Our camping range needs a portable toilet for vans, tents and small boats with neither plumbing nor power.
It carries its own rinse water and keeps the waste shut in until it can be emptied at a campsite disposal point.

1. Volume: 50,000 a year. Ex-works cost aim: 25 euros, packed.
2. Closed, it fits a locker 450 mm long, 400 mm wide and 340 mm high.
3. Empty, it weighs no more than 5 kg.
4. It holds at least 9 litres of waste and 12 litres of rinse water.
5. Whatever must be carried to the disposal point weighs no more than 15 kg full, and one hand can carry it.
6. It pours out through a mouth at least 50 mm wide.
7. It carries a 150 kg person who sits down heavily. The seat opening is at least 200 x 200 mm.
8. No control needs more than 80 N by hand. Those used while seated survive 150 N from an impatient user.
9. Carried or driven about, it lets out neither liquid nor smell. After a hot day, opening it must not spit built-up gas into the bowl.
10. It works from 0 to 60 °C, wet, with salt air, urine, toilet fluids and household cleaners.
11. Seat and lid stay up by themselves on ground that slopes 5 degrees.
12. Duty: ten uses a day, 30 days a year, for eight years.
13. Our shop does injection, blow and rotational moulding, thermoforming, plastic welding, machining, sheet metal work and assembly. Regular suppliers cover rubber, foam, extrusions, springs, castings, turned parts, plating, small motors, printing and stock hardware.

The designer's answer:

### What the brief asks of the structure

A 150 kg person weighs 1,470 N. A third more for sitting down heavily makes 1,960 N, my design load for the seat. For the flush and drop controls I take 200 N, above the 150 N asked, and for the drawn-out drop handle also a 50 N knock across it. Ten uses a day for eight summers are 2,400 uses, or about 10,000 pump strokes at four each.

### Two tanks, one on the other

A single body at the brief's limits weighs 9 + 12 + 5 = 26 kg full, against 15 kg allowed. So the waste must come away alone. A drawer under the bowl would do that, but needs a second set of walls round it to carry the sitter, which costs plastic and width. I stack two tanks instead, and the lower one is itself the base.

The waste tank is 106 mm high. Its inside plan, less the latch recesses and hand hole, is about 0.115 m². Over 90 mm that gives 10.4 L, and the gutter round the raised floor brings about 10.7 L. The upper tank wraps round the bowl and holds about 13.4 L.

The upper tank's flat underside rests on the lower tank's roof. The sitter's weight goes through the seat's ribs, deck and tank walls to the ground. The valve stays out of this path: its highest part stops 1 mm below the upper tank.

### Tanks from welded halves

Rotational moulding of 100,000 tanks a year at some 20 minutes each takes 33,000 machine hours. Blow moulding is quicker, but the bowl is about 100 mm deep and the wall would thin at its foot, just where the outlet needs a true collar. I injection-mould four polypropylene shells with 3 mm walls and hot-plate weld each pair at an outside bead. PP is light and cheap, welds well and stands the fluids. The process asks for even walls, draft, flat weld faces, and slides for necks, latch pockets and hinge holes. The toolmaker adds about 1 mm of melt stock to the weld faces.

### A shutter that stays out of the waste

Nine litres stand about 90 mm above the ground. A hinged flap for a 75 mm outlet would hang from 137 mm down to about 57 mm, and come up dirty. I use a sliding blade at 137 mm, in a hump on the waste tank.

The PP blade is 100 mm wide and 4 mm thick. It lifts the lower lip of an EPDM seal by 1 mm. Its stroke of 92 mm just clears the outlet. The seal's upper lip grips the bowl's collar by 1.17 mm a side; the seal cover centres the collar within 0.27 mm and holds the seal within 0.1 mm, so about 0.8 mm of grip is left on the far side.

For the gas, a slot in the blade opens a small vent after 3 mm of pull. The main seal holds until 9 mm, so on a slow pull pressure leaves under the upper tank and not through the bowl.

The pull rod is 8 mm stainless 316. Drawn out, a 50 N knock acts 113 mm from its guide: 5,650 Nmm over a section modulus of 50 mm³ is 112 MPa. A 6 mm rod would see 266 MPa, past the yield of annealed bar. At 200 N the 3 mm cross pin presses on two 2.5 mm walls of the blade's socket with 200 / (2 x 2.5 x 3) = 13 MPa. PP yields at about 30 MPa at 20 °C, but at roughly half that at 60 °C, so a hot pull must prove these walls or they must grow.

Valve plate and seal cover are moulded in ABS, which shrinks little and stays flat. A foam gasket under the plate takes up the rest.

### Rinsing by hand

A battery pump, switch and battery box would eat into the 25 euros. A piston needs a sliding seal that grit can wear. A blown LDPE bellows has none. It gives about 52 mL over 38 mm, and its 12 folds share the stroke at 3.2 mm each.

LDPE creeps, so a stainless spring inside does the return. With 1.7 mm wire, 26.3 mm mean diameter and 10 coils it has 0.40 N/mm: 11 N at the top and 27 N pressed. One die-cut EPDM disc carries both check flaps. Water leaves a hooded nozzle along the bowl's wall, dipping 25 degrees so that it swirls down.

Air follows through a 3 mm hole in the fill cap. Left open, it would drip when the tank is shaken, so a membrane that passes air but no water is welded under it by its rim. Thrown about at 3 g, 400 mm of water presses with 0.12 bar; I specify a membrane that holds 0.5 bar. It must also pass 1 L/min of air per cm² at 0.07 bar. Its free 26 mm disc has 5.3 cm², so it passes about 88 mL/s, and a stroke's 52 mL takes 0.6 s. The spring's weakest pull, 11 N over the bellows' 13.7 cm², gives 0.08 bar.

### Latches that bring their own spring

A stiff toggle between moulded tanks would be slack or overloaded with half a millimetre of error. Here the latch plate itself is bowed and stretches. Each PP plate hooks on the upper tank, and an acetal link, 22.3 mm between centres, draws it down past dead centre. The pivot lies 62.5 mm from the hook and the knee, shut, 83.1 mm. So the plate must stretch 62.51 + 22.33 - 83.07 = about 1.8 mm more before it can open. I estimate 55 N of clamp and 22 N to work it. PP relaxes under lasting stretch, fastest in heat; the clamp left after a season has to be worked out.

### Seat, lid and emptying

Both PP covers swing on one rear axis and open 100 degrees, 10 past upright. The seat opening is 220 x 224 mm at its narrowest. The waste tank has a hand hole 110 mm wide at the rear and a capped spout with a 58 mm bore. While pouring, the valve is pulled a little to let air in.

### What we buy

Screws, grooved pins, O-rings, hose and ear clamps are stock sizes. The fill cap's membrane comes die-cut from a vent maker, a supplier we still have to add. Screws and pins are stainless 316 for the salt air. All screws are 3.5 mm tapping screws in two lengths, which cut their own threads.

### Putting it together

1. Weld and leak-test both tanks.
2. Fit the rod's O-ring and bushing, the blade, the rod with its handle, and the pins. Close the hump with gasket, plate, seals and cover. Screw on the spout cap.
3. Pin each link to its latch, lift it into the tank's ears from below, and squeeze in the pivot pins.
4. Clamp the bellows over its spring on the flapper cap, and screw that into the pump body over the flapper. Thread the hose through the tank, push it on both barbs outside, then screw down nozzle and pump.
5. Weld the membrane into the fill cap and add its gasket. Fit fill cap, seat, lid and hinge pins. Lower the upper tank with the latches open, close them and test the flush.

### Check against the brief

The model that follows still lacks a sprung outlet valve for the pump, the slide's catch, the stronger lid, the caps' detents and the valve handle's raised lower edge; all five hold up its release.

- **Volume and cost:** not costed, so the 25 euros aren't shown; parts, tools, labour and packing have to be priced at 50,000 a year. PP shells, a hand pump, die-cut flaps and stock hardware serve the aim.
- **Locker:** met, 404 x 353 x 301 mm in 450 x 400 x 340 mm.
- **Empty mass:** met by calculation, 4.1 of 5 kg.
- **Capacity:** met by calculation, 10.7 and 13.4 L against 9 and 12 L. Filled on the level, the upper tank traps about 0.6 L of air under its higher front deck, which still leaves about 12.8 L.
- **Carrying:** mass met by calculation. Filled right into the hump, the waste tank holds about 11.8 L and weighs about 14 kg, against 15 kg. The hollow grip and its weld are to be tested.
- **Pouring mouth:** met, 58 mm against 50 mm.
- **Sitter:** to be tested; the whole path through seat, deck and walls is unproved. Seat opening met, 220 x 224 mm against 200 x 200 mm.
- **Hand forces:** to be tested. I estimate 25 N for the valve, 22 N for a latch and 60 N for the pump. Gas presses the blade against its seal, about 50 N for each 0.1 bar. Shut at 20 °C and heated to 60 °C, a rigid tank would reach 0.3 bar; at a rubber friction of 0.5 that adds 75 N, and the valve would miss its 80 N. How far the walls give has to be worked out, a relief that opens before the blade moves may be needed, and the valve must also be tried hot. The 150 N is to be tested too, first on the pump body.
- **Leaks, smell and spitting:** missed for rinse water. Both pump flaps open toward the nozzle, which lies about 280 mm behind the tank's front wall. Thrown about at 3 g, a full tank presses there with 0.08 bar, or 0.36 N on the 7.5 mm port of a soft rubber tongue, and water runs through into the bowl, where the loose lid doesn't hold it. The pump needs a sprung outlet valve that stays shut up to 0.12 bar; over the bellows' 13.7 cm² that adds about 16 N to the pump's 60 N, only 4 N short of the limit, so the bellows may have to be narrower, and the valve's spring and seat have to be worked out. The air hole is to be tested. New and clean, the fill cap's membrane holds 0.5 bar against the 0.12 bar of a shaken tank; whether it still holds water once toilet fluid or cleaner has wetted it, and still gives the pump air fast enough, has to be tested. Missed for spitting too. The vent opens 6 mm before the main seal, but a fast pull leaves it little time: a one-second stroke gives 0.07 s, while 5 L of gas at 0.1 bar must shed 0.5 L, at no more than 1.6 L/s through the 4 mm bore, which takes at least 0.3 s, and twice that when the tank is nearly empty. The slide needs a catch that halts even a 150 N pull with the vent open until the gas is out; where it sits and how it lets go have to be worked out, and the wait is to be tested hot. The rest is to be tested. Moulding errors can use up most of the collar's grip.
- **Environment:** to be tested; PP turns brittle toward 0 °C, so the shells need an impact grade. Cleaners can crack stressed ABS, and acids and bleach attack acetal; these parts must pass a loaded soak or change material.
- **Seat and lid:** met, 10 degrees past upright against a 5 degree slope.
- **Duty:** to be tested. The bellows may blow thin in places, and the parison must be tuned at first article.

The open lid is no backrest: a lean of about 75 N begins to yield it, and the sitter can fall backward. Its cheeks, stops and cross beam must carry a leaning sitter; that load, and whether the toilet then tips, have to be worked out.

Some weak spots stay open. The seat is only 289 mm high; the buyer must say whether that will do. A very fast pump stroke may throw water to the bowl's rim, so the hood's mouth has to be tuned. Finger room under the valve handle is only about 14 mm at the back; the handle's lower edge must rise. The caps and the shut valve are held by friction alone; the slide's catch must also lock it shut, and the caps need a detent.

design.py (build123d, millimetres) builds the pieces and their assembly, and ends with product, the parts list, where each made piece names the folder of its shop programs. Its other words: bodies: what moves as one, the first standing still; joins: how the copies of a body hold; joints: a tree, each at 0 in the pose drawn; after: joints that move first; holds_by: the pair that keeps a setting, or hand, or load; flexible: thin and springy; stops: copies that meet at the end of a range; followers: pushed along until they touch; springs: their two ends; order: each copy with the way it comes from, and how far; show: about six seconds of the product at work; comes_out: pulls right out; tube: a soft hose that may be pinched shut; pushed: stays until it is moved on; seat: steadied by a rider; in_place: wound, tied or threaded where it sits; limbs: a latch, tab or flap that bends as part of its piece; carries: the load of its use; yearly: how many are made in a year; spec: the ratings, loads, sizes and flows of such a product. Part 1 of 2:

FILE: design.py
"""Portable two-tank toilet: 10 L waste tank, bellows flush, slide valve, two over-centre latches."""
from math import atan2, degrees, hypot, radians, tan

from build123d import *


# Tanks: each is two shells, hot-plate welded at its bead. Rows are (height, set in from the seam).
WIDTH, LENGTH, CORNER, WALL, BEAD = 349, 400, 45, 3, 2
WASTE_SEAM, JOINT, WATER_SEAM, DECK, REAR_DECK = 51, 106, 206, 266, 255
WASTE_BOTTOM = (WASTE_SEAM, 0), (12, 1.5), (0, 13.5)
WASTE_TOP = (WASTE_SEAM, 0), (91, 1.5), (JOINT, 16.5)
WATER_BOTTOM = (WATER_SEAM, 0), (118, 4.5), (JOINT, 16.5)
STEP_Y, TOP_DRAFT = 106, 1.5
RECESS_W, RECESS_D, RECESS_BEVEL = 108, 44, 9
NOTCH_W, NOTCH_TOP, NOTCH_LEAN = 108, 158, 14
GRIP_W, GRIP_L, GRIP_H, GRIP_Y = 110, 32, 32, 155  # carrying grip at the rear
FLOOR_W, FLOOR_L, FLOOR_Y, FLOOR_H, FLOOR_RIB_H, FLOOR_PITCH = 216, 272, -26, 10, 7, 45  # the raised, ribbed floor
OUTLET_D, OUTLET_SEAM, COLLAR_END = 75, 163.5, 144
# Bowl rows are (height, half width, half length, centre)
BOWL = (DECK + 1, 122, 125.5, -28), (238, 118, 121, -27), (208, 104, 107, -22), (183, 72, 74, -10), (168, OUTLET_D / 2, OUTLET_D / 2, 0)

# Slide valve, in a hump on the waste tank
HANDLE_W, HANDLE_H, HANDLE_T, HANDLE_Z, HANDLE_Y, HANDLE_LEAN = 90, 33, 10, 119, -195, 12
HUMP_W, HUMP_FRONT, HUMP_REAR, HUMP_TOP, HUMP_DRAFT = 148, -162, 78, 142, 3
BLADE_W, BLADE_T, BLADE_Z, BLADE_FRONT, BLADE_REAR, STROKE = 100, 4, 137, -56, 58, 92
EDGE_R, EDGE_SAG, RAIL_W = 250, 3.5, 6  # the blade's concave edge and its rails
ROD_D, ROD_Z, ROD_ENDS, ROD_CHAMFER, ROD_CORD = 8, 130, (-192, -45), 0.8, 2.5
ROD_PINS, ROD_PIN_D, ROD_HOLE_D = (-180, -50), 3, 3.1
GLAND_Y, GLAND_D, GLAND_L, GLAND_SCREW, BUSH_T, BUSH_PAD, BUSH_L = -171, 12.3, 8, 14, 3, 6, 4.7
PLATE_W, PLATE_T, PLATE_RIBS, COVER_T, COVER_HOLE, RIB_H = 136, 3.5, (-151, -137, -103, -65, 66), 2.5, 93, 10.5
SEAL_D, SEAL_FLANGE, SEAL_T, SEAL_TOP, SEAL_BEAD, LIP_SQUEEZE, COLLAR_GRIP = 96, 106, 3, 8, 0.9, 1, 1.1
GUIDE_D, GUIDE_Z, GUIDE_LEAD = 81.8, 9, 1.2  # the cover's guide centres the bowl's collar in the seal, with under 0.3 of play
PLATE_SCREWS, COVER_SCREWS = [[(x, y) for x in (-63, 63) for y in rows] for rows in ((-96, -144), (-46, 0, 46))]
RING_SCREWS, RING_BOSS = [(x, y) for x in (-24, 24) for y in (-55, 55)], 5  # into the plate, where it bridges the track
VENT_AT, VENT_D, VENT_BORE, VENT_FLANGE, VENT_T, VENT_SQUEEZE, VENT_SLOT = (38.5, -46), 8, 4, 12, 2, 0.4, (3, 12)
GROOVE_W, GROOVE_L, GROOVE_Y, GROOVE, GASKET = 117, 222, -42.5, (6, 2), (5, 3)  # groove and foam gasket as (width, height)

# Latches, drawn on the right side; points are (x, z). The bowed plate is a leaf spring of 33 N/mm, drawn free, so its hook lies LATCH_DRAW
# below the ledge and clamps with 55 N. Shut, the link lies 20 degrees past the plate's pull: to open, the plate must stretch 1.8 more.
LATCH_W, LATCH_T, LATCH_FACE, THUMB_W, THUMB_H = 78, 4, ((170, 143), (166, 90), (170.5, 38)), 48, 24
POCKET_W, POCKET_TOP, PANEL_W, PANEL_TOP = 76, 157, 98, 169
LEDGE_Z, LEDGE_X, RAMP_X, HOOK_X, HOOK_T, LATCH_DRAW = 140, 163.3, (155.5, 164.5), 157, 4, 2
PIVOT, KNEE, KNEE_PIN_D, KNEE_EYE_D, LATCH_SWING = (152, 78), (139.5, 59.5), 4, 4.2, 91
LINK_L, LINK_LIE = hypot(KNEE[0] - PIVOT[0], KNEE[1] - PIVOT[1]), degrees(atan2(PIVOT[1] - KNEE[1], KNEE[0] - PIVOT[0]))
LINK_W, LINK_EYE, LINK_WEB = 8, 9, 4
LINK_TAIL, LINK_CRANK, LINK_HEEL, TRUNNION_D, TRUNNION_L = 17, 28, 11, 7, 14
PIVOT_PIN_D, PIVOT_PIN_L, PIVOT_SEAT, LINK_CORE_D = 3, 14, 8, 2  # a pin in the end of each trunnion
EAR_Y, EAR_T, EAR_LIP, KEEPER_Y, KEEPER_T, KEEPER_GAP, TAIL_STOP = 9.8, 4, 5, 16, 2.4, 0.2, 74.9

# Lid and seat
LID = (268, 4), (288.5, 5), (301, 17.5)
SHEET, SWEEP_FROM, SWEEP_TO, FINGER_W, FINGER_H, BROW = 2.5, 120, (174, 283), 68, 6.5, 3.5
OPENING_D, OPENING_RIM, FILL_AT, PUMP_AT = 65, 12, (-120, 143), (120, 143)
HINGE, HINGE_PIN_D, HINGE_PIN_L, LID_SWING = (179, 278), 6, 35, 100
TONGUE_X, CHEEK_X, CHEEK_R, LUG_X, LUG_T, KNUCKLE = 50, (52.4, 61.2), 10, (56.8, 65.6, 79), 4, 7
LID_STOPS, LID_STOP_Y, LID_STOP_TOP, HEEL_STOP_TOP = (12, 36), 181.2, 263.6, 266.4
BEAM_Y, BEAM_Z, TIE_Y, RIB_X, RIB_PITCH, BELLY_Z = (100.5, 108.5), 275, 166, (9, 28, 86, 108), 57, 277  # the lid's cross beam and ribs
SEAT_TOP, SEAT_W, SEAT_L, SEAT_Y, SEAT_HOLE, SPOKES = 289, 324, 284, -44, (110, 112), 24

# Necks and caps, with heights from the neck's rim. The buttress thread's loaded flank starts at THREAD_Z.
FILL_D, FILL_TOP, SPOUT_D, SPOUT_TOP, SPOUT_AT = 44, 281, 64, 130, (-100, 128)
PITCH, TURNS, THREAD_H, THREAD_Z, THREAD_PLAY, NECK_L, RIM_CHAMFER = 6, 1.5, 2.5, -14.5, 0.45, 20, 1.7
CAP_SKIRT, CAP_RIBS, CAP_GASKET_T, CAP_SQUEEZE, AIR_HOLE_D, AIR_HOLE_Y = 18, 24, 2, 0.35, 3, 9
BREATHER_D, BREATHER_T, BREATHER_FREE, BREATHER_ROOM = 32, 0.3, 26, 0.5  # the membrane under the air hole, and the shallow room over its free middle
CAP_LUGS, LUG_ARC = range(90, 450, 90), 45  # the cap's thread is four lugs, each cored through a slot outside the gasket

# Flush pump, with heights from the rear deck: 52 mL a stroke
PUMP_D, PUMP_BORE, PUMP_FLOOR, PUMP_STROKE, PUMP_EAR = 66, 62, -85, 38, 39
BUTTON_D, BUTTON_TOP, BUTTON_FOOT = 57, 43, -25
PORT_X, PORT_D, CHAMBER_D, CHAMBER_H = 10, 7.5, 17, 8
PUMP_SCREWS = (-10, -18), (-10, 18), (14, -15.5), (14, 15.5)  # uneven, so that flapper and cap fit one way
FLAPPER_D, FLAP_T, FLAP_ROOM, FLAP_SWING, LAND, SPACER_D, DRUM_H = 55, 2, 1.5, 30, 1.5, 7, 11
BELLOWS_NECK, BELLOWS_WALL, CUFF_L, FOLDS, FOLD_TIPS = 32, 0.7, 10, 12, (14, 30)  # the folds' radii before rounding
SPRING_D, SPRING_WIRE, SPRING_COILS, SPRING_FREE, CLAMP_W, CLAMP_T = 28, 1.7, 10, 142, 7, 0.6
NOZZLE_AT, SHELF, NOZZLE_D, NOZZLE_EAR, STEM_L = (82, 80), 243, 15, 18, 8.5
JET_W, JET_H, JET_L, JET_DIP, SILL_L = 10, 10, 30, 25, 21  # the hood's channel, which dips toward its mouth
SOCKET_H, SEAT_H, RING_ROOM, CORD = 6, 2.6, 1.6, 2  # O-ring sockets of pump and nozzle
LEAD_H, LEAD_ANGLE, LEAD_R = 1.5, 20, 0.3  # the lead-in to each O-ring's seat, after ISO 3601-2
SPIGOT_L, BARB, HOSE_BORE, HOSE_WALL, HOSE_BEND, HOSE_GRIP, CUFF_GRIP = 12, 0.2, 10, 1.5, 30, 0.4, 0.2
RING_Z, BAND_Z = -LEAD_H - SEAT_H / 2, -LEAD_H - WALL
BELLOWS_Z = PUMP_FLOOR + DRUM_H
BELLOWS_H = BUTTON_TOP - SHEET - BELLOWS_Z
SPRING_L = BELLOWS_H - BELLOWS_WALL
DIP_TOP = REAR_DECK + PUMP_FLOOR - SHEET
DIP_L = DIP_TOP - JOINT - WALL - 5
HOSE_FROM, HOSE_TO = Vector(PUMP_AT[0] - PORT_X, PUMP_AT[1], DIP_TOP - CHAMBER_H), Vector(*NOZZLE_AT, SHELF - STEM_L)

SCREW_D, SCREW_L, SHORT_L, PILOT_D, PILOT_L, CLEAR_D, BOSS_D = 3.5, 16, 9.5, 2.8, 14.5, 4, 8
PRESS, PLAY, ROOT = 0.04, 0.3, 0.8
CUT = Mode.SUBTRACT


def lean(height, draft):
    return abs(height) * tan(radians(draft))


def pad(width, length, radius, z0, z1, at=(0, 0), draft=1, edge=0):
    """A round-cornered block of that size at z0; it narrows toward z1, where its edge may be rounded."""
    with BuildPart() as block:
        for z, less in ((z0, 0), (z1, lean(z1 - z0, draft))):
            with BuildSketch(Plane((*at, z))):
                RectangleRounded(width - 2 * less, length - 2 * less, radius - less)
        loft(ruled=True)
        if edge:
            fillet(block.edges().group_by(Axis.Z)[-1 if z1 > z0 else 0], edge)
    return block.part


def turned(*points):
    """An outline of (radius, z), or (radius, z, fillet), revolved about Z."""
    with BuildPart() as body:
        with BuildSketch(Plane.XZ) as outline:
            Polygon(*[p[:2] for p in points], align=None)
            for r, z, size in (p for p in points if len(p) == 3):
                fillet(outline.vertices().sort_by_distance((r, z))[0], size)
        revolve(axis=Axis.Z)
    return body.part


def peg(d, z0, z1, at=(0, 0), draft=0):
    return Pos(*at) * turned((0, z0), (d / 2, z0), (d / 2 - lean(z1 - z0, draft), z1), (0, z1))


def peg_y(d, y0, y1, at=(0, 0), draft=0):
    return Pos(at[0], 0, at[1]) * Rot(X=-90) * peg(d, y0, y1, draft=draft)


def peg_x(d, x0, x1, at=(0, 0), draft=0):
    return Pos(0, *at) * Rot(Y=90) * peg(d, x0, x1, draft=draft)


def about(origin, part):
    """The piece with its own origin at that point."""
    return Part([Pos(-Vector(origin)) * solid for solid in part.solids()])


def both_sides(shape):
    return [shape, Rot(Z=180) * shape]


def boss(z, at):
    """A blind screw boss that hangs under a face at z."""
    return peg(BOSS_D, z - 1, z - PILOT_L - SHEET, at, 1)


def pilot(z, at):
    return peg(PILOT_D, z, z - PILOT_L, at, 0.6)


def ring_seat(d, depth, draft=0):
    """An O-ring's bore, with a lead-in whose edges are rounded; its mouth lies at z = 0."""
    throat, floor = [d / 2 - lean(z, draft) for z in (LEAD_H, depth)]
    mouth = throat + lean(LEAD_H, LEAD_ANGLE)
    return turned((0, -depth), (floor, -depth), (throat, -LEAD_H, LEAD_R), (mouth, 0, LEAD_R), (mouth + 1, 0), (mouth + 1, 1), (0, 1))


def ring_stem(d):
    """The band that an O-ring seals on, under a shoulder that pushes the ring through the lead-in and keeps it in its seat."""
    return peg(d + 2 * RING_ROOM - PLAY, 0, -LEAD_H, draft=1) + peg(d, 0, BAND_Z)


def hull(rows, skin):
    """A chamfered shell's outside, or with skin the room inside it."""
    way = 1 if rows[2][0] > rows[0][0] else -1
    mitre = lean(skin, 22.5)
    with BuildPart() as body:
        for (z, inset), down, further in zip(rows, (0, mitre, skin), (skin, skin, mitre)):
            with BuildSketch(Plane.XY.offset(z - way * down)):
                RectangleRounded(WIDTH - 2 * (inset + further), LENGTH - 2 * (inset + further), CORNER - inset - further)
        loft(ruled=True)
        levels = body.edges().group_by(Axis.Z)[::way]
        fillet(levels[2] + levels[4], 5 - skin)
    return body.part


def bead(seam, way):
    """Half of the weld flange."""
    with BuildPart() as flange:
        add(pad(WIDTH + 2 * BEAD, LENGTH + 2 * BEAD, CORNER + BEAD, seam, seam + way * BEAD, draft=5, edge=1.2))
        add(pad(WIDTH - WALL, LENGTH - WALL, CORNER - WALL / 2, seam - way, seam + way * 5), mode=CUT)
    return flange.part


def ridge(points, turns):
    """An outline of (radius, z) swept along the right-hand helix of the necks."""
    with BuildPart() as thread:
        with BuildSketch(Plane.XZ):
            Polygon(*points, align=None)
        sweep(path=Edge.make_helix(PITCH, PITCH * turns, points[0][0], center=(0, 0, points[0][1])), is_frenet=True)
    return thread.part


def flank(depth):
    """The height of the thread's loaded flank, so far out from its root."""
    return THREAD_Z + depth * tan(radians(10))


def neck(d, height):
    """A threaded neck, its rim at z = 0; the rim is narrow, so that a hand can squeeze the gasket on it."""
    r, shoulder = d / 2, d / 2 + THREAD_H + 0.2
    with BuildPart() as part:
        add(turned((0, -height), (shoulder + 0.1, -height), (shoulder, -NECK_L), (r, 1.5 - NECK_L), (r, -RIM_CHAMFER), (r - RIM_CHAMFER, 0), (0, 0)))
        add(ridge([(r - 0.4, flank(-0.4)), (r + THREAD_H, flank(THREAD_H)), (r + THREAD_H, flank(THREAD_H) + 1), (r - 0.4, THREAD_Z + 3.2)], TURNS))
    return part.part


def neck_bore(d, height):
    return peg(d - 2 * SHEET, -height - WALL - 1, 1, draft=1)


def hump(grow, top, edge):
    return pad(HUMP_W + 2 * grow, HUMP_REAR - HUMP_FRONT + 2 * grow, 14 + grow, JOINT - 4, top, (0, (HUMP_FRONT + HUMP_REAR) / 2), HUMP_DRAFT, edge)


def latch_recess(far, skin):
    """The recess in the waste tank's side, bevelled at its mouth."""
    with BuildPart() as recess:
        for z, grow in ((WASTE_SEAM, skin), (far, skin + lean(far - WASTE_SEAM, 1.5))):
            back, half, bend = WIDTH / 2 - RECESS_D - grow, RECESS_W / 2 + grow, WIDTH / 2 - RECESS_BEVEL - grow * 0.4
            with BuildSketch(Plane.XY.offset(z)) as plan:
                Polygon((back, -half), (bend, -half), (bend + 20, -half - 20), (bend + 20, half + 20), (bend, half), (back, half), align=None)
                fillet(plan.vertices().group_by(Axis.X)[0], 3 + grow)
                fillet([v for v in plan.vertices() if abs(v.X - bend) < 0.1], 7 - grow)
        loft(ruled=True)
    return recess.part


def waste_form(rows, skin):
    """Either half of the waste tank, with the latch recesses and the carrying grip."""
    way = 1 if rows[2][0] > WASTE_SEAM else -1
    far, bar = rows[2][0] + way, WASTE_SEAM + way * (GRIP_H / 2 - skin)
    with BuildPart() as form:
        add(hull(rows, skin))
        add(both_sides(latch_recess(far, skin)), mode=CUT)
        if not skin:
            fillet([e for e in form.edges(Select.NEW) if abs(e.center().Z - WASTE_SEAM) > 0.1], 2.5)
            add(bead(WASTE_SEAM, way) - both_sides(latch_recess(far, 2.5)))
        add(pad(GRIP_W + 16 + 2 * skin, 3 * GRIP_L + 2 * skin, 16 + skin, bar, far, (0, GRIP_Y + GRIP_L - 8), -2), mode=CUT)
        add(pad(GRIP_W + 2 * skin, GRIP_L + 2 * skin, 12 + skin, WASTE_SEAM, far, (0, GRIP_Y), -2), mode=CUT)
        if not skin:
            fillet([e for e in form.edges(Select.NEW) if abs(e.center().Z - bar) < 0.1], 5)
    return form.part


def raised_floor(skin):
    return pad(FLOOR_W + 3 * skin, FLOOR_L + 3 * skin, 24 + 1.5 * skin, -1, FLOOR_H + skin, (0, FLOOR_Y), 25, 3 + skin)


def make_waste_bottom():
    """It stands on its rim; the floor within is raised and ribbed, so that it can sag and swell clear of the ground."""
    with BuildPart() as room:
        add(raised_floor(0))
        with Locations((0, FLOOR_Y)):
            with GridLocations(FLOOR_PITCH, 0, 4, 1):
                add(pad(2, FLOOR_L, 0.8, FLOOR_H + 1, FLOOR_H - FLOOR_RIB_H), mode=CUT)
            with GridLocations(0, FLOOR_PITCH, 1, 5):
                add(pad(FLOOR_W, 2, 0.8, FLOOR_H + 1, FLOOR_H - FLOOR_RIB_H), mode=CUT)
    with BuildPart() as shell:
        add(waste_form(WASTE_BOTTOM, 0))
        add([waste_form(WASTE_BOTTOM, WALL) - raised_floor(WALL), room.part], mode=CUT)
    return about((0, 0, WASTE_SEAM), shell.part)


def trunnion_way():
    """The side view of a trunnion's seat in its ear, which is open downward, and outward below the ear's lip."""
    (x, z), r = PIVOT, TRUNNION_D / 2 + 0.1
    with BuildSketch(Plane.XZ) as way:
        with Locations(PIVOT):
            Circle(r)
        Polygon((x - r, z), (x - r - lean(z - WASTE_SEAM, 3), WASTE_SEAM), (x + 10, WASTE_SEAM), (x + 9, z - EAR_LIP), (x + r + lean(EAR_LIP, 3), z - EAR_LIP), (x + r, z), align=None)
    return extrude(way.sketch, EAR_Y + EAR_T, both=True)


def latch_bracket():
    """Hooked ears take the link's trunnions from below, and two keepers stand under the pins in their ends. The rib stops the link both ways."""
    wall, r = WIDTH / 2 - RECESS_D - 2, TRUNNION_D / 2 + 0.1

    def fin(tip, thickness, top, y):
        return pad(tip - wall, thickness, 0.9, WASTE_SEAM, top, ((tip + wall) / 2, y), 0.6)

    with BuildPart() as ears:
        add([fin(PIVOT[0] + r + 4.5, EAR_T + 0.4, PIVOT[1] + r + 7, way * EAR_Y) for way in (-1, 1)])
        add(trunnion_way(), mode=CUT)
        add([fin(PIVOT[0] + 2, KEEPER_T + 0.3, PIVOT[1] - PIVOT_PIN_D / 2 - KEEPER_GAP, way * KEEPER_Y) for way in (-1, 1)])
        add(fin(KNEE[0] - LINK_EYE / 2 + 0.05, WALL, TAIL_STOP, 0))
    return ears.part


def make_waste_top():
    screws, gland_screws = PLATE_SCREWS + COVER_SCREWS, [(x, ROD_Z) for x in (-GLAND_SCREW, GLAND_SCREW)]
    front, rear = BLADE_FRONT - STROKE, BLADE_REAR + 4
    track_l, track = rear - front, (0, (front + rear) / 2)
    with BuildPart() as shell:
        add(waste_form(WASTE_TOP, 0))
        add([hump(0, HUMP_TOP, 3.5), Pos(*SPOUT_AT, SPOUT_TOP) * neck(SPOUT_D, SPOUT_TOP - JOINT), *both_sides(latch_bracket())])
        # Rod gland and its two screw bosses, over a ramp that gives their slide its draft
        add([peg_y(d, HUMP_FRONT + WALL, GLAND_Y, at, 1) for d, at in [(GLAND_D + 2 * WALL, (0, ROD_Z)), *[(BOSS_D, at) for at in gland_screws]]])
        with BuildSketch(Plane.YZ):
            Polygon((HUMP_FRONT + 1, JOINT - 1), (HUMP_FRONT + 1, JOINT + 0.6), (GLAND_Y - 8, JOINT), (GLAND_Y - 8, JOINT - 1), align=None)
        extrude(amount=GLAND_SCREW + 11, both=True)
        add([waste_form(WASTE_TOP, WALL), hump(-WALL, HUMP_TOP - WALL, 1), Pos(*SPOUT_AT, SPOUT_TOP) * neck_bore(SPOUT_D, SPOUT_TOP - JOINT)], mode=CUT)
        # The blade's track: a sunk frame whose side ledges are its rails, open to the tank between them
        add([pad(BLADE_W + 2 * WALL, track_l + 2 * SHEET, 4, HUMP_TOP - 1, BLADE_Z - SHEET, track), *[boss(HUMP_TOP, at) for at in screws]])
        add([pad(BLADE_W + 2 * PLAY, track_l, 1.5, BLADE_Z, HUMP_TOP + 1, track, -1), pad(BLADE_W - 2 * RAIL_W, track_l - 1, 1.5, BLADE_Z - WALL, BLADE_Z + 1, track)], mode=CUT)
        add([pilot(HUMP_TOP, at) for at in screws] + [peg_y(PILOT_D, GLAND_Y, GLAND_Y + SCREW_L - BUSH_PAD + 1, at, 0.6) for at in gland_screws], mode=CUT)
        add([Pos(0, GLAND_Y, ROD_Z) * Rot(X=90) * ring_seat(GLAND_D + 0.1, GLAND_L, 0.6), rod_bore()], mode=CUT)
    return about((0, 0, WASTE_SEAM), shell.part)


def rod_bore():
    return peg_y(ROD_D + PLAY, GLAND_Y, HUMP_FRONT + 2 * WALL, (0, ROD_Z))

def latch_pocket(skin):
    """The pocket for a latch's hook; its back is a ramp that throws the hook out as it rises."""
    out = WIDTH / 2
    with BuildPart() as pocket:
        for z, x in ((JOINT - 1, RAMP_X[0] - 1 - skin), (LEDGE_Z + skin / 4, RAMP_X[0] - skin), (POCKET_TOP + skin, RAMP_X[1] - skin / 2)):
            half = POCKET_W / 2 + skin + lean(POCKET_TOP - z, 1)
            with BuildSketch(Plane.XY.offset(z)):
                Polygon((x, lean(out - x, 5) - half), (out, -half), (out, half), (x, half - lean(out - x, 5)), align=None)
        loft(ruled=True)
    return pocket.part


def water_bottom_form(skin):
    under, cap_r, cap_top = JOINT - 1, SPOUT_D / 2 + 9 + skin, SPOUT_TOP + 8 + skin
    with BuildPart() as form:
        add(hull(WATER_BOTTOM, skin))
        # Notch for the valve's handle
        with BuildSketch(Plane.XZ.offset(-HUMP_FRONT - 10)) as notch:
            with Locations((0, under)):
                Trapezoid(NOTCH_W + 2.5 * skin, NOTCH_TOP + skin - under, 90 - NOTCH_LEAN, align=(Align.CENTER, Align.MIN))
            fillet(notch.vertices().group_by(Axis.Y)[-1], 8 + skin)
        extrude(amount=LENGTH / 2, mode=CUT)
        if not skin:
            fillet([e for e in form.edges(Select.NEW) if e.center().Y < HUMP_FRONT + 9], 4)
        # Rooms for the valve's hump, which leads this tank's collar to its guide, for the spout cap and for the carrying hand
        add([hump(1 + skin, NOTCH_TOP + skin, 4 + skin),
             Pos(*SPOUT_AT) * turned((0, under), (cap_r + 1, under), (cap_r, cap_top, 3 + skin), (0, cap_top)),
             pad(GRIP_W - 20 + 2 * skin, GRIP_L - 4 + 2 * skin, 10 + skin, under, under + GRIP_H + skin, (0, GRIP_Y), 2, 4 + skin)], mode=CUT)
        # Sunk panel and pocket for each latch
        add(both_sides(pad(25 + 2 * skin, PANEL_W + 2 * skin, 6 + skin, under, PANEL_TOP + skin, (WIDTH / 2, 0), 4, 1 + skin)), mode=CUT)
        if not skin:
            fillet(form.edges(Select.NEW), 1.2)
        add(both_sides(latch_pocket(skin)), mode=CUT)
    return form.part

def make_water_bottom():
    r, root = OUTLET_D / 2, RAMP_X[0] - 1.5
    with BuildPart() as ledge:
        with BuildSketch(Plane.XZ):
            Polygon((root, LEDGE_Z - 3.5), (LEDGE_X, LEDGE_Z - 3), (LEDGE_X, LEDGE_Z - 0.05), (root, LEDGE_Z + 0.1), align=None)
        extrude(amount=POCKET_W / 2 + 1, both=True)
    with BuildPart() as shell:
        add([water_bottom_form(0), bead(WATER_SEAM, -1)])
        add(water_bottom_form(WALL), mode=CUT)
        add(both_sides(ledge.part))
        # The collar that enters the main seal, and above it the rib that is welded to the bowl
        add(turned((0, OUTLET_SEAM), (r + WALL, OUTLET_SEAM), (r + WALL + 0.2, NOTCH_TOP + 1), (r + WALL, COLLAR_END + 2), (r + WALL / 2, COLLAR_END), (0, COLLAR_END)))
        add(peg(OUTLET_D, OUTLET_SEAM, COLLAR_END, draft=0.6), mode=CUT)
    return about((0, 0, WATER_SEAM), shell.part)


def water_top_form(skin):
    brink, foot = (STEP_Y - 1 - skin, DECK - skin), (STEP_Y - skin, REAR_DECK - skin)
    with BuildPart() as form:
        add(pad(WIDTH - 2 * skin, LENGTH - 2 * skin, CORNER - skin, WATER_SEAM, DECK + 5, draft=TOP_DRAFT))
        with BuildSketch(Plane.YZ) as side:
            Polygon((-LENGTH, brink[1]), brink, foot, (LENGTH, foot[1]), (LENGTH, DECK + 9), (-LENGTH, DECK + 9), align=None)
            fillet(side.vertices().sort_by_distance(brink)[0], 5 - skin)
            fillet(side.vertices().sort_by_distance(foot)[0], 1 + skin)
        extrude(amount=WIDTH, both=True, mode=CUT)
        if not skin:
            fillet(form.edges(Select.NEW), 4)
    return form.part


def bowl(skin):
    """The bowl with its outlet, and the shelf that leads the nozzle's jet along its wall."""
    drop, shelf_l = skin * 0.6, NOZZLE_AT[0] + NOZZLE_EAR + BOSS_D
    with BuildPart() as form:
        for z, a, b, y in BOWL:
            with BuildSketch(Plane((0, y, z - drop))):
                Ellipse(a + skin, b + skin)
        loft()
        add(peg(OUTLET_D + 2 * skin, BOWL[-1][0] - drop, OUTLET_SEAM, draft=1))
        add(pad(shelf_l + 2 * skin, 24 + 2 * skin, 11 + skin, SHELF - skin, BOWL[0][0] - drop, (shelf_l / 2, NOZZLE_AT[1]), -3))
    return form.part


def make_water_top():
    screws = [(REAR_DECK, (PUMP_AT[0] + x, PUMP_AT[1])) for x in (-PUMP_EAR, PUMP_EAR)] + [(SHELF, (NOZZLE_AT[0] + NOZZLE_EAR, NOZZLE_AT[1]))]
    sockets, fill = ((PUMP_D, REAR_DECK, PUMP_AT), (NOZZLE_D, SHELF, NOZZLE_AT)), Pos(*FILL_AT, FILL_TOP)
    wall = LENGTH / 2 - SHEET
    with BuildPart() as shell:
        add([water_top_form(0), bead(WATER_SEAM, 1)])
        add(water_top_form(WALL), mode=CUT)
        add([bowl(WALL), fill * neck(FILL_D, FILL_TOP - REAR_DECK)])
        add([bowl(0), fill * neck_bore(FILL_D, FILL_TOP - REAR_DECK)], mode=CUT)
        # Sockets with O-ring seats, and screw bosses, for pump and nozzle
        add([peg(d + 6.5, z - 1, z - SOCKET_H, at, 1) for d, z, at in sockets] + [boss(*screw) for screw in screws])
        add([hole for d, z, at in sockets for hole in (Pos(*at, z) * ring_seat(d + 2 * RING_ROOM, LEAD_H + SEAT_H), peg(d + PLAY, z, z - SOCKET_H, at))], mode=CUT)
        add([pilot(*screw) for screw in screws], mode=CUT)
        # Hinge lugs over ribs under the deck; the wall between them stops the heels of the lid's cheeks, and low ribs its skirt
        for way in (-1, 1):
            add([pad(LUG_T + 0.2, 2 * CHEEK_R, 1.5, REAR_DECK - 1, HINGE[1] + KNUCKLE, (way * x, HINGE[0]), 0.7, 0.5) for x in LUG_X])
            add([pad(2.4, wall - STEP_Y, 0.5, REAR_DECK - 2, REAR_DECK - 25, (way * x, (wall + STEP_Y) / 2), 0.6) for x in LUG_X[:2]])
            add([pad(LUG_X[2] - TONGUE_X - PLAY, WALL, 1, REAR_DECK - 1, HEEL_STOP_TOP, (way * (LUG_X[2] + TONGUE_X + PLAY) / 2, LID_STOP_Y - WALL / 2), 0.6),
                 *[pad(WALL, 11, 1, REAR_DECK - 1, LID_STOP_TOP, (way * x, LID_STOP_Y - 5.5)) for x in LID_STOPS]])
        add(peg_x(HINGE_PIN_D - PRESS, -LUG_X[2] - WALL, LUG_X[2] + WALL, HINGE), mode=CUT)
    return about((0, 0, WATER_SEAM), shell.part)


def brow(grow):
    """The arch of the lid's finger notch, or with grow the lip that stands out over it."""
    radius = (FINGER_W ** 2 / 4 + FINGER_H ** 2) / (2 * FINGER_H)
    front = LID[0][1] - LENGTH / 2
    with BuildPart() as arch:
        add(peg_y(2 * (radius + grow), front + (1.5 if grow else 5), front - (2 if grow else 5), (0, LID[0][0] + FINGER_H - radius)))
        if grow:
            fillet(arch.edges().group_by(Axis.Y)[0], 1.5)
        split(bisect_by=Plane.XY.offset(LID[0][0]))
    return arch.part


def lid_ribs():
    """A grid that rests on the seat and bellies down into its hole."""
    top, centre = LID[2][0] - 1, BOWL[0][3]
    with BuildPart() as ribs:
        with Locations((0, centre)):
            with Locations([(way * x, 0) for way in (-1, 1) for x in RIB_X]):
                add(pad(1.7, 2 * (BEAM_Y[0] - centre), 0.8, top, BELLY_Z, draft=0.55))
            with GridLocations(0, RIB_PITCH, 1, 4):
                add(pad(SEAT_W - 50, 1.7, 0.8, top, BELLY_Z, draft=0.55))
        add(Pos(0, centre) * turned((0, top), (WIDTH, top), (WIDTH, SEAT_TOP), (SEAT_HOLE[0] + 2, SEAT_TOP), (SEAT_HOLE[0] - 20, BELLY_Z), (0, BELLY_Z)), mode=Mode.INTERSECT)
    return ribs.part


def cheek(x):
    """A hinge cheek, with the heel that meets the stop; its tail reaches forward to the cross beam."""
    (y, z), top, rear = HINGE, LID[2][0] - 1, LENGTH / 2
    with BuildPart() as plate:
        with BuildSketch(Plane.YZ) as side:
            heel = [(y + CHEEK_R + out, SWEEP_TO[1] - 1.1 + lean(out, LID_SWING - 90)) for out in (0, rear - y - CHEEK_R)]
            Polygon((y - 30, top), (y - 30, z - CHEEK_R), (y + CHEEK_R, z - CHEEK_R), *heel, (rear, top), align=None)
            fillet(side.vertices().sort_by_distance((y + CHEEK_R, z - CHEEK_R))[0], CHEEK_R)
        extrude(amount=WIDTH, both=True)
        add(pad(LUG_T + 0.15, 48, 1, top, z - CHEEK_R, (x, rear - 24), 0.55), mode=Mode.INTERSECT)
        add(pad(2.2, y - BEAM_Y[0] - 20, 0.8, top, z - CHEEK_R + 1, (x, (y - 20 + BEAM_Y[0]) / 2), 0.55))
    return plate.part


def make_lid():
    skirt, top, r, inside = LID[0][0], LID[2][0], OPENING_D / 2, hull(LID, 1)
    with BuildPart() as beam:
        add([pad(WIDTH, 2.2, 0.8, top - 1, skirt + 1, (0, y), 0.55) for y in BEAM_Y])
        add(pad(2 * TONGUE_X + 4, 30, 3, skirt, BEAM_Z, (0, BEAM_Y[0]), 10), mode=CUT)
        # A tie between the openings' rims bridges the skirt's notches
        add(pad(2 * PUMP_AT[0], 2.2, 0.8, top - 1, top - OPENING_RIM + PLAY, (0, TIE_Y), 0.55))
    with BuildPart() as lid:
        add([hull(LID, 0), brow(BROW)])
        add([hull(LID, SHEET), brow(0)], mode=CUT)
        # The skirt sweeps up at the rear, and is notched for the lugs
        with BuildSketch(Plane.YZ):
            with BuildLine():
                TangentArc((SWEEP_FROM, skirt), SWEEP_TO, tangent=(1, 0))
                Polyline(SWEEP_TO, (LENGTH, SWEEP_TO[1]), (LENGTH, skirt - 1), (SWEEP_FROM, skirt - 1), (SWEEP_FROM, skirt))
            make_face()
        extrude(amount=WIDTH, both=True, mode=CUT)
        with Locations([(way * x, HINGE[0]) for way in (-1, 1) for x in LUG_X]):
            add(pad(LUG_T + 1.4, 26, 2.4, HINGE[1], SWEEP_TO[1] + 8, (0, KNUCKLE + 11), 0.6, 2), mode=CUT)
        # The cheeks lead the stop's moment to the cross beam, and that to the side skirts
        add([rib & inside for rib in (beam.part, lid_ribs(), *[cheek(way * x) for way in (-1, 1) for x in CHEEK_X])])
        add(peg_x(HINGE_PIN_D + PLAY, -LUG_X[1], LUG_X[1], HINGE), mode=CUT)
        # Rimmed openings over the fill cap and the pump
        with Locations(FILL_AT, PUMP_AT):
            add(peg(OPENING_D + 4.5, top - 1, top - OPENING_RIM, draft=2))
            add(turned((0, top - OPENING_RIM), (r - 0.3, top - OPENING_RIM), (r, top - 1), (r + 1, top), (0, top)), mode=CUT)
    return about((0, *HINGE), lid.part)


def seat_form(skin):
    top, rear = SEAT_TOP - skin, HINGE[0] + KNUCKLE
    with BuildPart() as form:
        add(pad(SEAT_W - 2 * skin, SEAT_L - 2 * skin, 38 - skin, DECK, top, (0, SEAT_Y), 3))
        add(pad(2 * (TONGUE_X - skin), rear - BEAM_Y[1] - 3 - 2 * skin, 7 - skin, DECK, top, (0, (rear + BEAM_Y[1] + 3) / 2)))
        fillet(form.edges().group_by(Axis.Z)[-1], 5.5 - skin)
        # The hinge tongue dips under the lid's cross beam
        add(pad(2 * (TONGUE_X - skin) - 16, 36, 4, DECK, BEAM_Z - 0.5 - skin, (0, BEAM_Y[1]), 3))
        with BuildPart(mode=CUT):
            for z, wider in ((DECK, skin), (top - 6 + skin / 2, 0.8 + skin), (top - 2, 3.5 + skin / 2), (top + 0.5, 10)):
                with BuildSketch(Plane((0, BOWL[0][3], z))):
                    Ellipse(SEAT_HOLE[0] + wider, SEAT_HOLE[1] + wider)
            loft(ruled=True)
    return form.part


def make_seat():
    with BuildPart() as room:
        add(seat_form(WALL))
        # Spokes stand on the deck and carry the sitter
        with Locations((0, BOWL[0][3])), PolarLocations(0, SPOKES // 2, 180 / SPOKES, 180):
            add(pad(1.5 * SEAT_W, 2, 0.8, SEAT_TOP, DECK - 1, draft=0.6), mode=CUT)
    with BuildPart() as seat:
        add(seat_form(0))
        add(room.part, mode=CUT)
        add([peg_x(HINGE_PIN_D + PLAY, way * (TONGUE_X - 2 * WALL), way * (TONGUE_X + 1), HINGE) for way in (-1, 1)], mode=CUT)
    return about((0, *HINGE), seat.part)


def make_latch():
    """A bowed plate, which is the toggle's spring, at its free shape; its origin is on the knee."""
    top, waist, foot = LATCH_FACE
    lug, root, web = LINK_W / 2 + PLAY + WALL / 2, waist[0] - 1, KNEE[1] + LINK_WEB / 2 + 1.2

    def inward(x, y, z):
        return Pos(x, y, z) * Rot(Y=-90)

    with BuildPart() as latch:
        with BuildSketch(Plane.XZ):
            with BuildLine():
                face = ThreePointArc(top, waist, foot)
                back = ThreePointArc(*[(x - LATCH_T, z) for x, z in LATCH_FACE])
                Line(face @ 0, back @ 0)
                Line(face @ 1, back @ 1)
            make_face()
        extrude(amount=LATCH_W / 2, both=True)
        # Sunk thumb panel
        with BuildSketch(Plane.XZ):
            with Locations(top):
                Polygon((-1.2, -3), (2, -2.8), (2, -THUMB_H - 8), (-3.7, -THUMB_H), align=None)
        extrude(amount=THUMB_W / 2, both=True, mode=CUT)
        add(inward(top[0] - 2, 0, LEDGE_Z - LATCH_DRAW + HOOK_T / 2) * pad(HOOK_T, POCKET_W - 6, 1.95, 0, top[0] - 2 - HOOK_X, draft=0.6, edge=1.8))
        # Knee lugs on flared feet, and two cross ribs that spread their moment over the plate's width
        with BuildPart():
            with BuildSketch(Plane.XZ) as side:
                with Locations(KNEE):
                    Polygon((root - KNEE[0], 27), (12, 7), (-5, 5.5), (-5, -5.5), (12, -7), (root + 2 - KNEE[0], -17), align=None)
                fillet(side.vertices().group_by(Axis.X)[0], 4)
            extrude(amount=LATCH_W, both=True)
            add(Part() + [inward(root + 2, way * lug, KNEE[1]) * pad(70, WALL + 0.2, 1, 0, 35, draft=0.6) for way in (-1, 1)], mode=Mode.INTERSECT)
        add([inward(root + 0.5, 0, z) * pad(2.4, LATCH_W - 4, 1, 0, 10, draft=0.6) for z in (KNEE[1] - 8, KNEE[1] + 8)])
        # The web on which the link's heel lands, so that the open plate can't topple
        add(inward(root, 0, web) * pad(2.4, 2 * lug, 0.5, 0, root - KNEE[0] - 8.5, draft=0.6))
        add(peg_y(KNEE_EYE_D, -LINK_W, LINK_W, KNEE), mode=CUT)
    return about((KNEE[0], 0, KNEE[1]), latch.part)


def make_link():
    """Along X from the pivot, its hollow trunnions along Z; the cranked tail ends its own swing, and the heel the latch's."""
    r, shoulder = TRUNNION_D / 2, EAR_Y - EAR_T / 2 - PLAY - 0.1
    with BuildPart() as link:
        with BuildSketch():
            SlotCenterPoint((LINK_L / 2, 0), (LINK_L, 0), LINK_EYE)
            add(Rot(Z=180 - LINK_CRANK) * SlotCenterPoint((LINK_TAIL / 2, 0), (LINK_TAIL, 0), LINK_EYE, mode=Mode.PRIVATE))
            add(Pos(LINK_L, 0) * Rot(Z=LATCH_SWING - LINK_LIE) * SlotCenterPoint((LINK_HEEL / 2, 0), (LINK_HEEL, 0), LINK_WEB, mode=Mode.PRIVATE))
        extrude(amount=LINK_WEB / 2)
        add([peg(LINK_EYE - 0.2, 0, shoulder, draft=0.6), peg(LINK_EYE - 0.4, 0, LINK_W / 2, (LINK_L, 0), 1)])
        add(turned((0, shoulder), (r, shoulder), (r - 0.08, TRUNNION_L - 0.3), (r - 0.4, TRUNNION_L), (0, TRUNNION_L)))
        # The pivot pin's seat, whose floor sets how far the pin stands out
        add([peg(PIVOT_PIN_D - PRESS, TRUNNION_L, TRUNNION_L - PIVOT_SEAT), peg(LINK_CORE_D, TRUNNION_L - PIVOT_SEAT, 0, draft=0.6)], mode=CUT)
        mirror(about=Plane.XY)
        with Locations((LINK_L, 0)):
            Hole((KNEE_PIN_D - PRESS) / 2)
    return link.part


def rod_socket(floor, mouth):
    return peg(ROD_D + 0.15, floor, mouth, draft=-0.6)


def make_blade():
    """Its origin is under the bowl's outlet, on its lower face."""
    rod, wall = ROD_Z - BLADE_Z, ROD_D / 2 + SHEET
    with BuildPart() as blade:
        add(pad(BLADE_W, BLADE_REAR - BLADE_FRONT, 3, 0, BLADE_T, (0, (BLADE_FRONT + BLADE_REAR) / 2)))
        # The concave, bevelled leading edge lifts the seal's lip a little at a time
        add(Pos(0, BLADE_REAR - EDGE_SAG + EDGE_R) * turned((0, 0), (EDGE_R, 0), (EDGE_R + 0.1, BLADE_T / 2), (EDGE_R + 3, BLADE_T), (0, BLADE_T)), mode=CUT)
        # Pulled 3, this slot opens the vent; the main seal still holds up to 9
        add(pad(*VENT_SLOT, 1.4, BLADE_T, 0, (VENT_AT[0], VENT_AT[1] + VENT_D / 2 + 2 + VENT_SLOT[1] / 2)), mode=CUT)
        # The rod's socket, cored from above in front of the seal
        add(pad(2 * wall + 0.5, 13, 3, 1, rod - wall, (0, ROD_PINS[1] + 0.8), edge=2))
        add([pad(ROD_D, 9, 2, BLADE_T, rod + wall, (0, ROD_PINS[1] + 0.5)), Pos(Z=rod) * Rot(X=-90) * rod_socket(ROD_ENDS[1], BLADE_FRONT - 1)], mode=CUT)
        with Locations((0, ROD_PINS[1])):
            Hole((ROD_PIN_D - PRESS) / 2)
    return blade.part


def make_rod():
    """Along Z from the handle's end."""
    with BuildPart() as rod:
        add(peg(ROD_D, 0, ROD_ENDS[1] - ROD_ENDS[0]))
        chamfer(rod.edges().filter_by(GeomType.CIRCLE), ROD_CHAMFER)
        add([peg_y(ROD_HOLE_D, -ROD_D, ROD_D, (0, y - ROD_ENDS[0])) for y in ROD_PINS], mode=CUT)
    return rod.part


def handle_form(less, z0, z1, draft):
    with BuildPart() as body:
        with BuildSketch(Plane((0, ROD_Z - HANDLE_Z, z0), x_dir=(-1, 0, 0))) as face:
            Trapezoid(HANDLE_W, HANDLE_H, 90 - HANDLE_LEAN, align=(Align.CENTER, Align.MIN))
            fillet(face.vertices(), 7)
            if less:
                offset(amount=-less)
        extrude(amount=z1 - z0, taper=draft)
    return body.part


def make_handle():
    """Its face, with the sunk field for a label, lies on z = 0; its origin is on the rod's axis."""
    with BuildPart() as handle:
        add(handle_form(0, 0, HANDLE_T, -1.5))
        fillet(handle.edges().group_by(Axis.Z)[0], 2)
        add([handle_form(3.5, 0, 0.6, 20), handle_form(SHEET, WALL, HANDLE_T, -1.5)], mode=CUT)
        add(peg(ROD_D + 5.5, 2, GLAND_Y - BUSH_T - HANDLE_Y, draft=1))
        fillet(handle.edges(Select.NEW), ROOT)
        add([rod_socket(ROD_ENDS[0] - HANDLE_Y, GLAND_Y - HANDLE_Y), peg_y(ROD_PIN_D - PRESS, -ROD_D, ROD_D, (0, ROD_PINS[0] - HANDLE_Y))], mode=CUT)
    return handle.part


def make_bushing():
    """Guides the rod and shuts in its O-ring."""
    with BuildPart() as bush:
        add([pad(2 * GLAND_SCREW + 12, GLAND_D + 2 * WALL, 6, 0, -BUSH_T), peg(GLAND_D - 0.2, 0, BUSH_L, draft=1)])
        Hole((ROD_D + PLAY) / 2)
        with Locations((-GLAND_SCREW, 0), (GLAND_SCREW, 0)):
            add(peg(BOSS_D, 0, -BUSH_PAD, draft=1))
            Hole(CLEAR_D / 2)
    return bush.part


def gasket_ring(width, thickness):
    with BuildPart() as ring:
        with BuildSketch(Plane((0, GROOVE_Y, 0))):
            RectangleRounded(GROOVE_W, GROOVE_L, 10)
            RectangleRounded(GROOVE_W - 2 * width, GROOVE_L - 2 * width, 10 - width, mode=CUT)
        extrude(amount=thickness)
    return ring.part


def make_valve_gasket():
    return gasket_ring(*GASKET)


def make_valve_plate():
    with BuildPart() as plate:
        add(pad(PLATE_W, GROOVE_L + 2 * SHEET, 9, 0, PLATE_T, (0, GROOVE_Y)))
        add([pad(PLATE_W - 9, 2, 0.9, PLATE_T - 1, PLATE_T + RIB_H, (0, y), 0.6) for y in PLATE_RIBS])
        fillet(plate.edges(Select.NEW), ROOT)
        add([peg(BOSS_D, PLATE_T, PLATE_T + RING_BOSS, at, 1) for at in RING_SCREWS])
        add([gasket_ring(*GROOVE), *[peg(PILOT_D, PLATE_T + RING_BOSS, 1, at, 0.6) for at in RING_SCREWS], peg(VENT_D, 0, PLATE_T, VENT_AT)], mode=CUT)
        Hole(SEAL_D / 2)
        with Locations(*PLATE_SCREWS, *COVER_SCREWS):
            Hole(CLEAR_D / 2)
    return plate.part

def make_main_seal():
    """A bead under its flange seals on the plate at z = 0. The upper lip grips the collar, the lower one presses on the blade."""
    r, flange, collar, wall = SEAL_D / 2, SEAL_FLANGE / 2, OUTLET_D / 2 + WALL, COVER_HOLE / 2
    tip, root, grip = BLADE_Z + BLADE_T - LIP_SQUEEZE - HUMP_TOP - PLATE_T, r - SEAL_T, collar - COLLAR_GRIP
    upper = (wall, COVER_T), (wall - 0.1, SEAL_TOP), (wall - 2, SEAL_TOP), (grip, SEAL_TOP - 2.4), (grip, SEAL_TOP - 3.6), (wall - 2, SEAL_TOP - 2.2)
    lower = (root, -2), (collar, tip + 1), (collar, tip), (collar + 1.5, tip), (r, 0.2 - PLATE_T)
    ridge = (flange - 3, PLAY), (flange - 2.2, -SEAL_BEAD), (flange - 1.8, -SEAL_BEAD), (flange - 1, PLAY)
    return turned((flange, PLAY), (flange, COVER_T), *upper, *lower, (r, PLAY), *ridge)


def make_vent_seal():
    """Its flange is clamped on the plate at z = 0, and its flared lip presses on the blade."""
    r, bore, tip = VENT_D / 2, VENT_BORE / 2, BLADE_Z + BLADE_T - VENT_SQUEEZE - HUMP_TOP - PLATE_T
    lip = (r, -1.5), (bore + 0.9, -2.6), (r - 0.2, tip + 0.4), (r - 0.2, tip), (r - 0.9, tip), (bore, -2.8)
    return turned((bore, VENT_T), (VENT_FLANGE / 2, VENT_T), (VENT_FLANGE / 2, 0), (r, 0), *lip)

def make_seal_cover():
    with BuildPart() as cover:
        add(pad(PLATE_W, SEAL_FLANGE + 19, 9, 0, COVER_T))
        add(peg(SEAL_FLANGE + 8, 1, 2 * COVER_T, draft=5))
        fillet(cover.edges(Select.NEW), ROOT)
        # A stiff rim, cups over the plate's bosses, and a pocket for the vent's seal
        add([peg(COVER_HOLE + 5, 1, RIB_H + 1, draft=1), peg(VENT_FLANGE + 5, 1, VENT_T + SHEET - 0.2, VENT_AT, 2),
             *[peg(BOSS_D + 5, 1, RING_BOSS + COVER_T, at, 1) for at in RING_SCREWS]])
        add([peg(SEAL_FLANGE + 3, 0, COVER_T, draft=3), peg(COVER_HOLE, GUIDE_Z, 0, draft=-0.6), peg(VENT_FLANGE + 1.2, 0, VENT_T - VENT_SQUEEZE, VENT_AT),
             *[peg(BOSS_D + 2 * PLAY, 0, RING_BOSS, at, 1) for at in RING_SCREWS]], mode=CUT)
        # The rim hugs the seal, and turns in over it as the collar's guide, with a lead-in
        add([peg(GUIDE_D, GUIDE_Z, RIB_H + 1, draft=-1), peg(GUIDE_D + 2 * GUIDE_LEAD, RIB_H + 1, GUIDE_Z, draft=45)], mode=CUT)
        with Locations(*COVER_SCREWS, *RING_SCREWS, VENT_AT):
            Hole(CLEAR_D / 2)
    return cover.part


def cap_lug(d, angle):
    """A length of the cap's thread; it bears under the neck's, that far round from its start."""
    tip, root, start = THREAD_PLAY, THREAD_H + THREAD_PLAY + 0.8, angle - LUG_ARC / 2
    outline = [(d / 2 + out, flank(out) - 0.05 - down) for out, down in ((tip, 0), (root, 0), (root, 2.7), (tip + 0.05, 1.5))]
    return Pos(Z=PITCH * start / 360) * Rot(Z=start) * ridge(outline, LUG_ARC / 360)


def cap_slot(d, angle):
    """The tapered room over a lug, which runs out through the cap's crown."""
    low = THREAD_Z + PITCH * (angle - LUG_ARC / 2) / 360 - 0.3
    inner, outer, high = d / 2 + THREAD_PLAY - 0.1, d / 2 + THREAD_H + THREAD_PLAY + 0.2, CAP_GASKET_T + SHEET
    with BuildPart() as slot:
        with BuildSketch(Plane.XZ):
            Polygon((inner, low), (outer, low), (outer + lean(high - low, 0.6), high), (inner - lean(high - low, 3), high), align=None)
        revolve(axis=Axis.Z, revolution_arc=LUG_ARC)
    return Rot(Z=angle - LUG_ARC / 2) * slot.part


def cap(d):
    """A ribbed screw cap with a spigot that holds its gasket; the neck's rim lies at z = 0."""
    bore, roof, spigot = d / 2 + THREAD_H + THREAD_PLAY, CAP_GASKET_T - CAP_SQUEEZE, d / 2 - 3.5
    with BuildPart() as part:
        add(turned((0, roof + SHEET), (bore + 2.3, roof + SHEET, 1), (bore + SHEET + 0.1, -CAP_SKIRT), (bore + 0.15, -CAP_SKIRT), (bore - 0.05, roof, 0.5),
                   (spigot, roof), (spigot, -1.3), (spigot - 1.7, -1.3), (spigot - 1.8, roof), (0, roof)))
        with PolarLocations(bore + 2.2, CAP_RIBS):
            add(peg(2.4, -CAP_SKIRT, roof - 1, draft=1))
        add([cap_slot(d, angle) for angle in CAP_LUGS], mode=CUT)
        add([cap_lug(d, angle) for angle in CAP_LUGS])
    return part.part


def make_spout_cap():
    return cap(SPOUT_D)


def make_fill_cap():
    with BuildPart() as part:
        add([cap(FILL_D), pad(FILL_D, 2.4, 1.1, 3, 14, edge=0.6)])
        # The room lets air from the hole reach the whole free membrane
        add(peg(BREATHER_FREE, 0, CAP_GASKET_T - CAP_SQUEEZE + BREATHER_ROOM, draft=5), mode=CUT)
        with Locations((0, AIR_HOLE_Y)):
            Hole(AIR_HOLE_D / 2)
    return part.part


def make_breather():
    """The fill cap's membrane passes air but no water; its upper face lies on z = 0."""
    return peg(BREATHER_D, -BREATHER_T, 0)


def cap_gasket(d):
    with BuildPart() as ring:
        with BuildSketch():
            Circle(d / 2 - 0.6)
            Circle(d / 2 - 4.2, mode=CUT)
        extrude(amount=CAP_GASKET_T)
    return ring.part


def make_spout_gasket():
    return cap_gasket(SPOUT_D)


def make_fill_gasket():
    return cap_gasket(FILL_D)


def hose_barb(z, at=(0, 0), grip=HOSE_GRIP):
    """A spigot with two barbs that hangs from z."""
    r, step = HOSE_BORE / 2 + grip, SPIGOT_L / 3
    teeth = [(r + out, z - k * step - down) for k in (1, 2) for out, down in ((0, 0), (BARB, 0.5))]
    return Pos(*at) * turned((0, z), (r + BARB, z), *teeth, (HOSE_BORE / 2 - 0.3, z - SPIGOT_L), (0, z - SPIGOT_L))


def pump_flange(thickness):
    with BuildPart() as flange:
        with BuildSketch():
            Circle(PUMP_D / 2 + 3.5)
            SlotCenterToCenter(2 * PUMP_EAR, BOSS_D + 3)
            with Locations((-PUMP_EAR, 0), (PUMP_EAR, 0)):
                Circle(CLEAR_D / 2, mode=CUT)
        extrude(amount=thickness)
    return flange.part


def make_pump_body():
    under, intake, outlet = PUMP_FLOOR - SHEET, (PORT_X, 0), (-PORT_X, 0)
    with BuildPart() as body:
        add([pump_flange(SHEET), ring_stem(PUMP_D), peg(PUMP_D, BAND_Z, under, draft=0.55)])
        add(peg(PUMP_BORE, SHEET, PUMP_FLOOR, draft=0.55), mode=CUT)
        # Ribs end the button's stroke
        with PolarLocations(FLAPPER_D / 2 + 2, 12):
            add(pad(3.8, 1.8, 0.6, PUMP_FLOOR, BUTTON_FOOT - PUMP_STROKE, draft=0.55))
        # The intake, and the outlet with the chamber that its flap opens into
        add([hose_barb(under, intake, 0), peg(CHAMBER_D + 4, under, under - CHAMBER_H, outlet, 1), hose_barb(under - CHAMBER_H, outlet)])
        add([peg(PORT_D, PUMP_FLOOR, under - CHAMBER_H - SPIGOT_L - 1, at, 0.6) for at in (intake, outlet)], mode=CUT)
        add([peg(CHAMBER_D, PUMP_FLOOR, PUMP_FLOOR - CHAMBER_H, outlet, 1), *[peg(CLEAR_D, PUMP_FLOOR, under, at) for at in PUMP_SCREWS]], mode=CUT)
    return body.part


def make_flapper():
    """Both check valves: two tongues in one rubber disc."""
    with BuildPart() as disc:
        with BuildSketch():
            Circle(FLAPPER_D / 2)
            with Locations((-PORT_X, 0), (PORT_X, 0)):
                Circle(CHAMBER_D / 2, mode=CUT)
                Circle(CHAMBER_D / 2 - 3)
                Rectangle(3.5, CHAMBER_D / 2 + 1, align=(Align.CENTER, Align.MIN))
            with Locations(*PUMP_SCREWS):
                Circle(SPACER_D / 2 + 0.1, mode=CUT)
        extrude(amount=FLAP_T)
    return disc.part


def flap_pocket():
    return peg(CHAMBER_D, 0, DRUM_H - SHEET, (PORT_X, 0), 3)


def make_valve_cap():
    """Clamps the flapper on the pump's floor and seats its outlet flap. Its drum seats the spring, and carries the bellows on a barbed ring."""
    r, rim, clear, land = BELLOWS_NECK / 2 + CUFF_GRIP, FLAPPER_D / 2 - 0.5, FLAP_T + PLAY, CHAMBER_D + 2 * LAND
    top, ledge, bore = clear + 2, SPRING_D / 2 - SPRING_WIRE + 0.3, SPRING_D / 2 + PLAY
    ring = (r + BARB, DRUM_H), (r, DRUM_H + 5), (r + BARB, DRUM_H + 5.5), (r - 0.9, DRUM_H + CUFF_L), (bore + 0.1, DRUM_H + CUFF_L), (bore, DRUM_H)
    with BuildPart() as part:
        add(turned((0, clear), (rim, clear), (rim, top), (r + 1.1, top), (r + 1, DRUM_H), *ring, (ledge + 0.1, DRUM_H), (ledge, top), (0, top)))
        # A hood over the intake flap, and bosses for the screws, which come from below
        add([peg(CHAMBER_D + 4, top, DRUM_H, (PORT_X, 0), 3) - peg(2 * ledge + 1, 0, DRUM_H), *[peg(BOSS_D, top, DRUM_H - 1, at, 1) for at in PUMP_SCREWS]])
        # Narrow lands squeeze the flapper round ports and screws; spacers take the screws' force
        add(pad(land + 2 * PORT_X, land, land / 2 - 0.5, clear, FLAP_ROOM))
        with Locations(*PUMP_SCREWS):
            add([peg(SPACER_D + 2 * LAND, clear, FLAP_ROOM), peg(SPACER_D, clear, 0)])
            add(peg(PILOT_D, 0, SHORT_L - 1.5, draft=0.6), mode=CUT)
        add([flap_pocket(), peg(PORT_D, DRUM_H, 0, (-PORT_X, 0), 0.6)], mode=CUT)
    return part.part
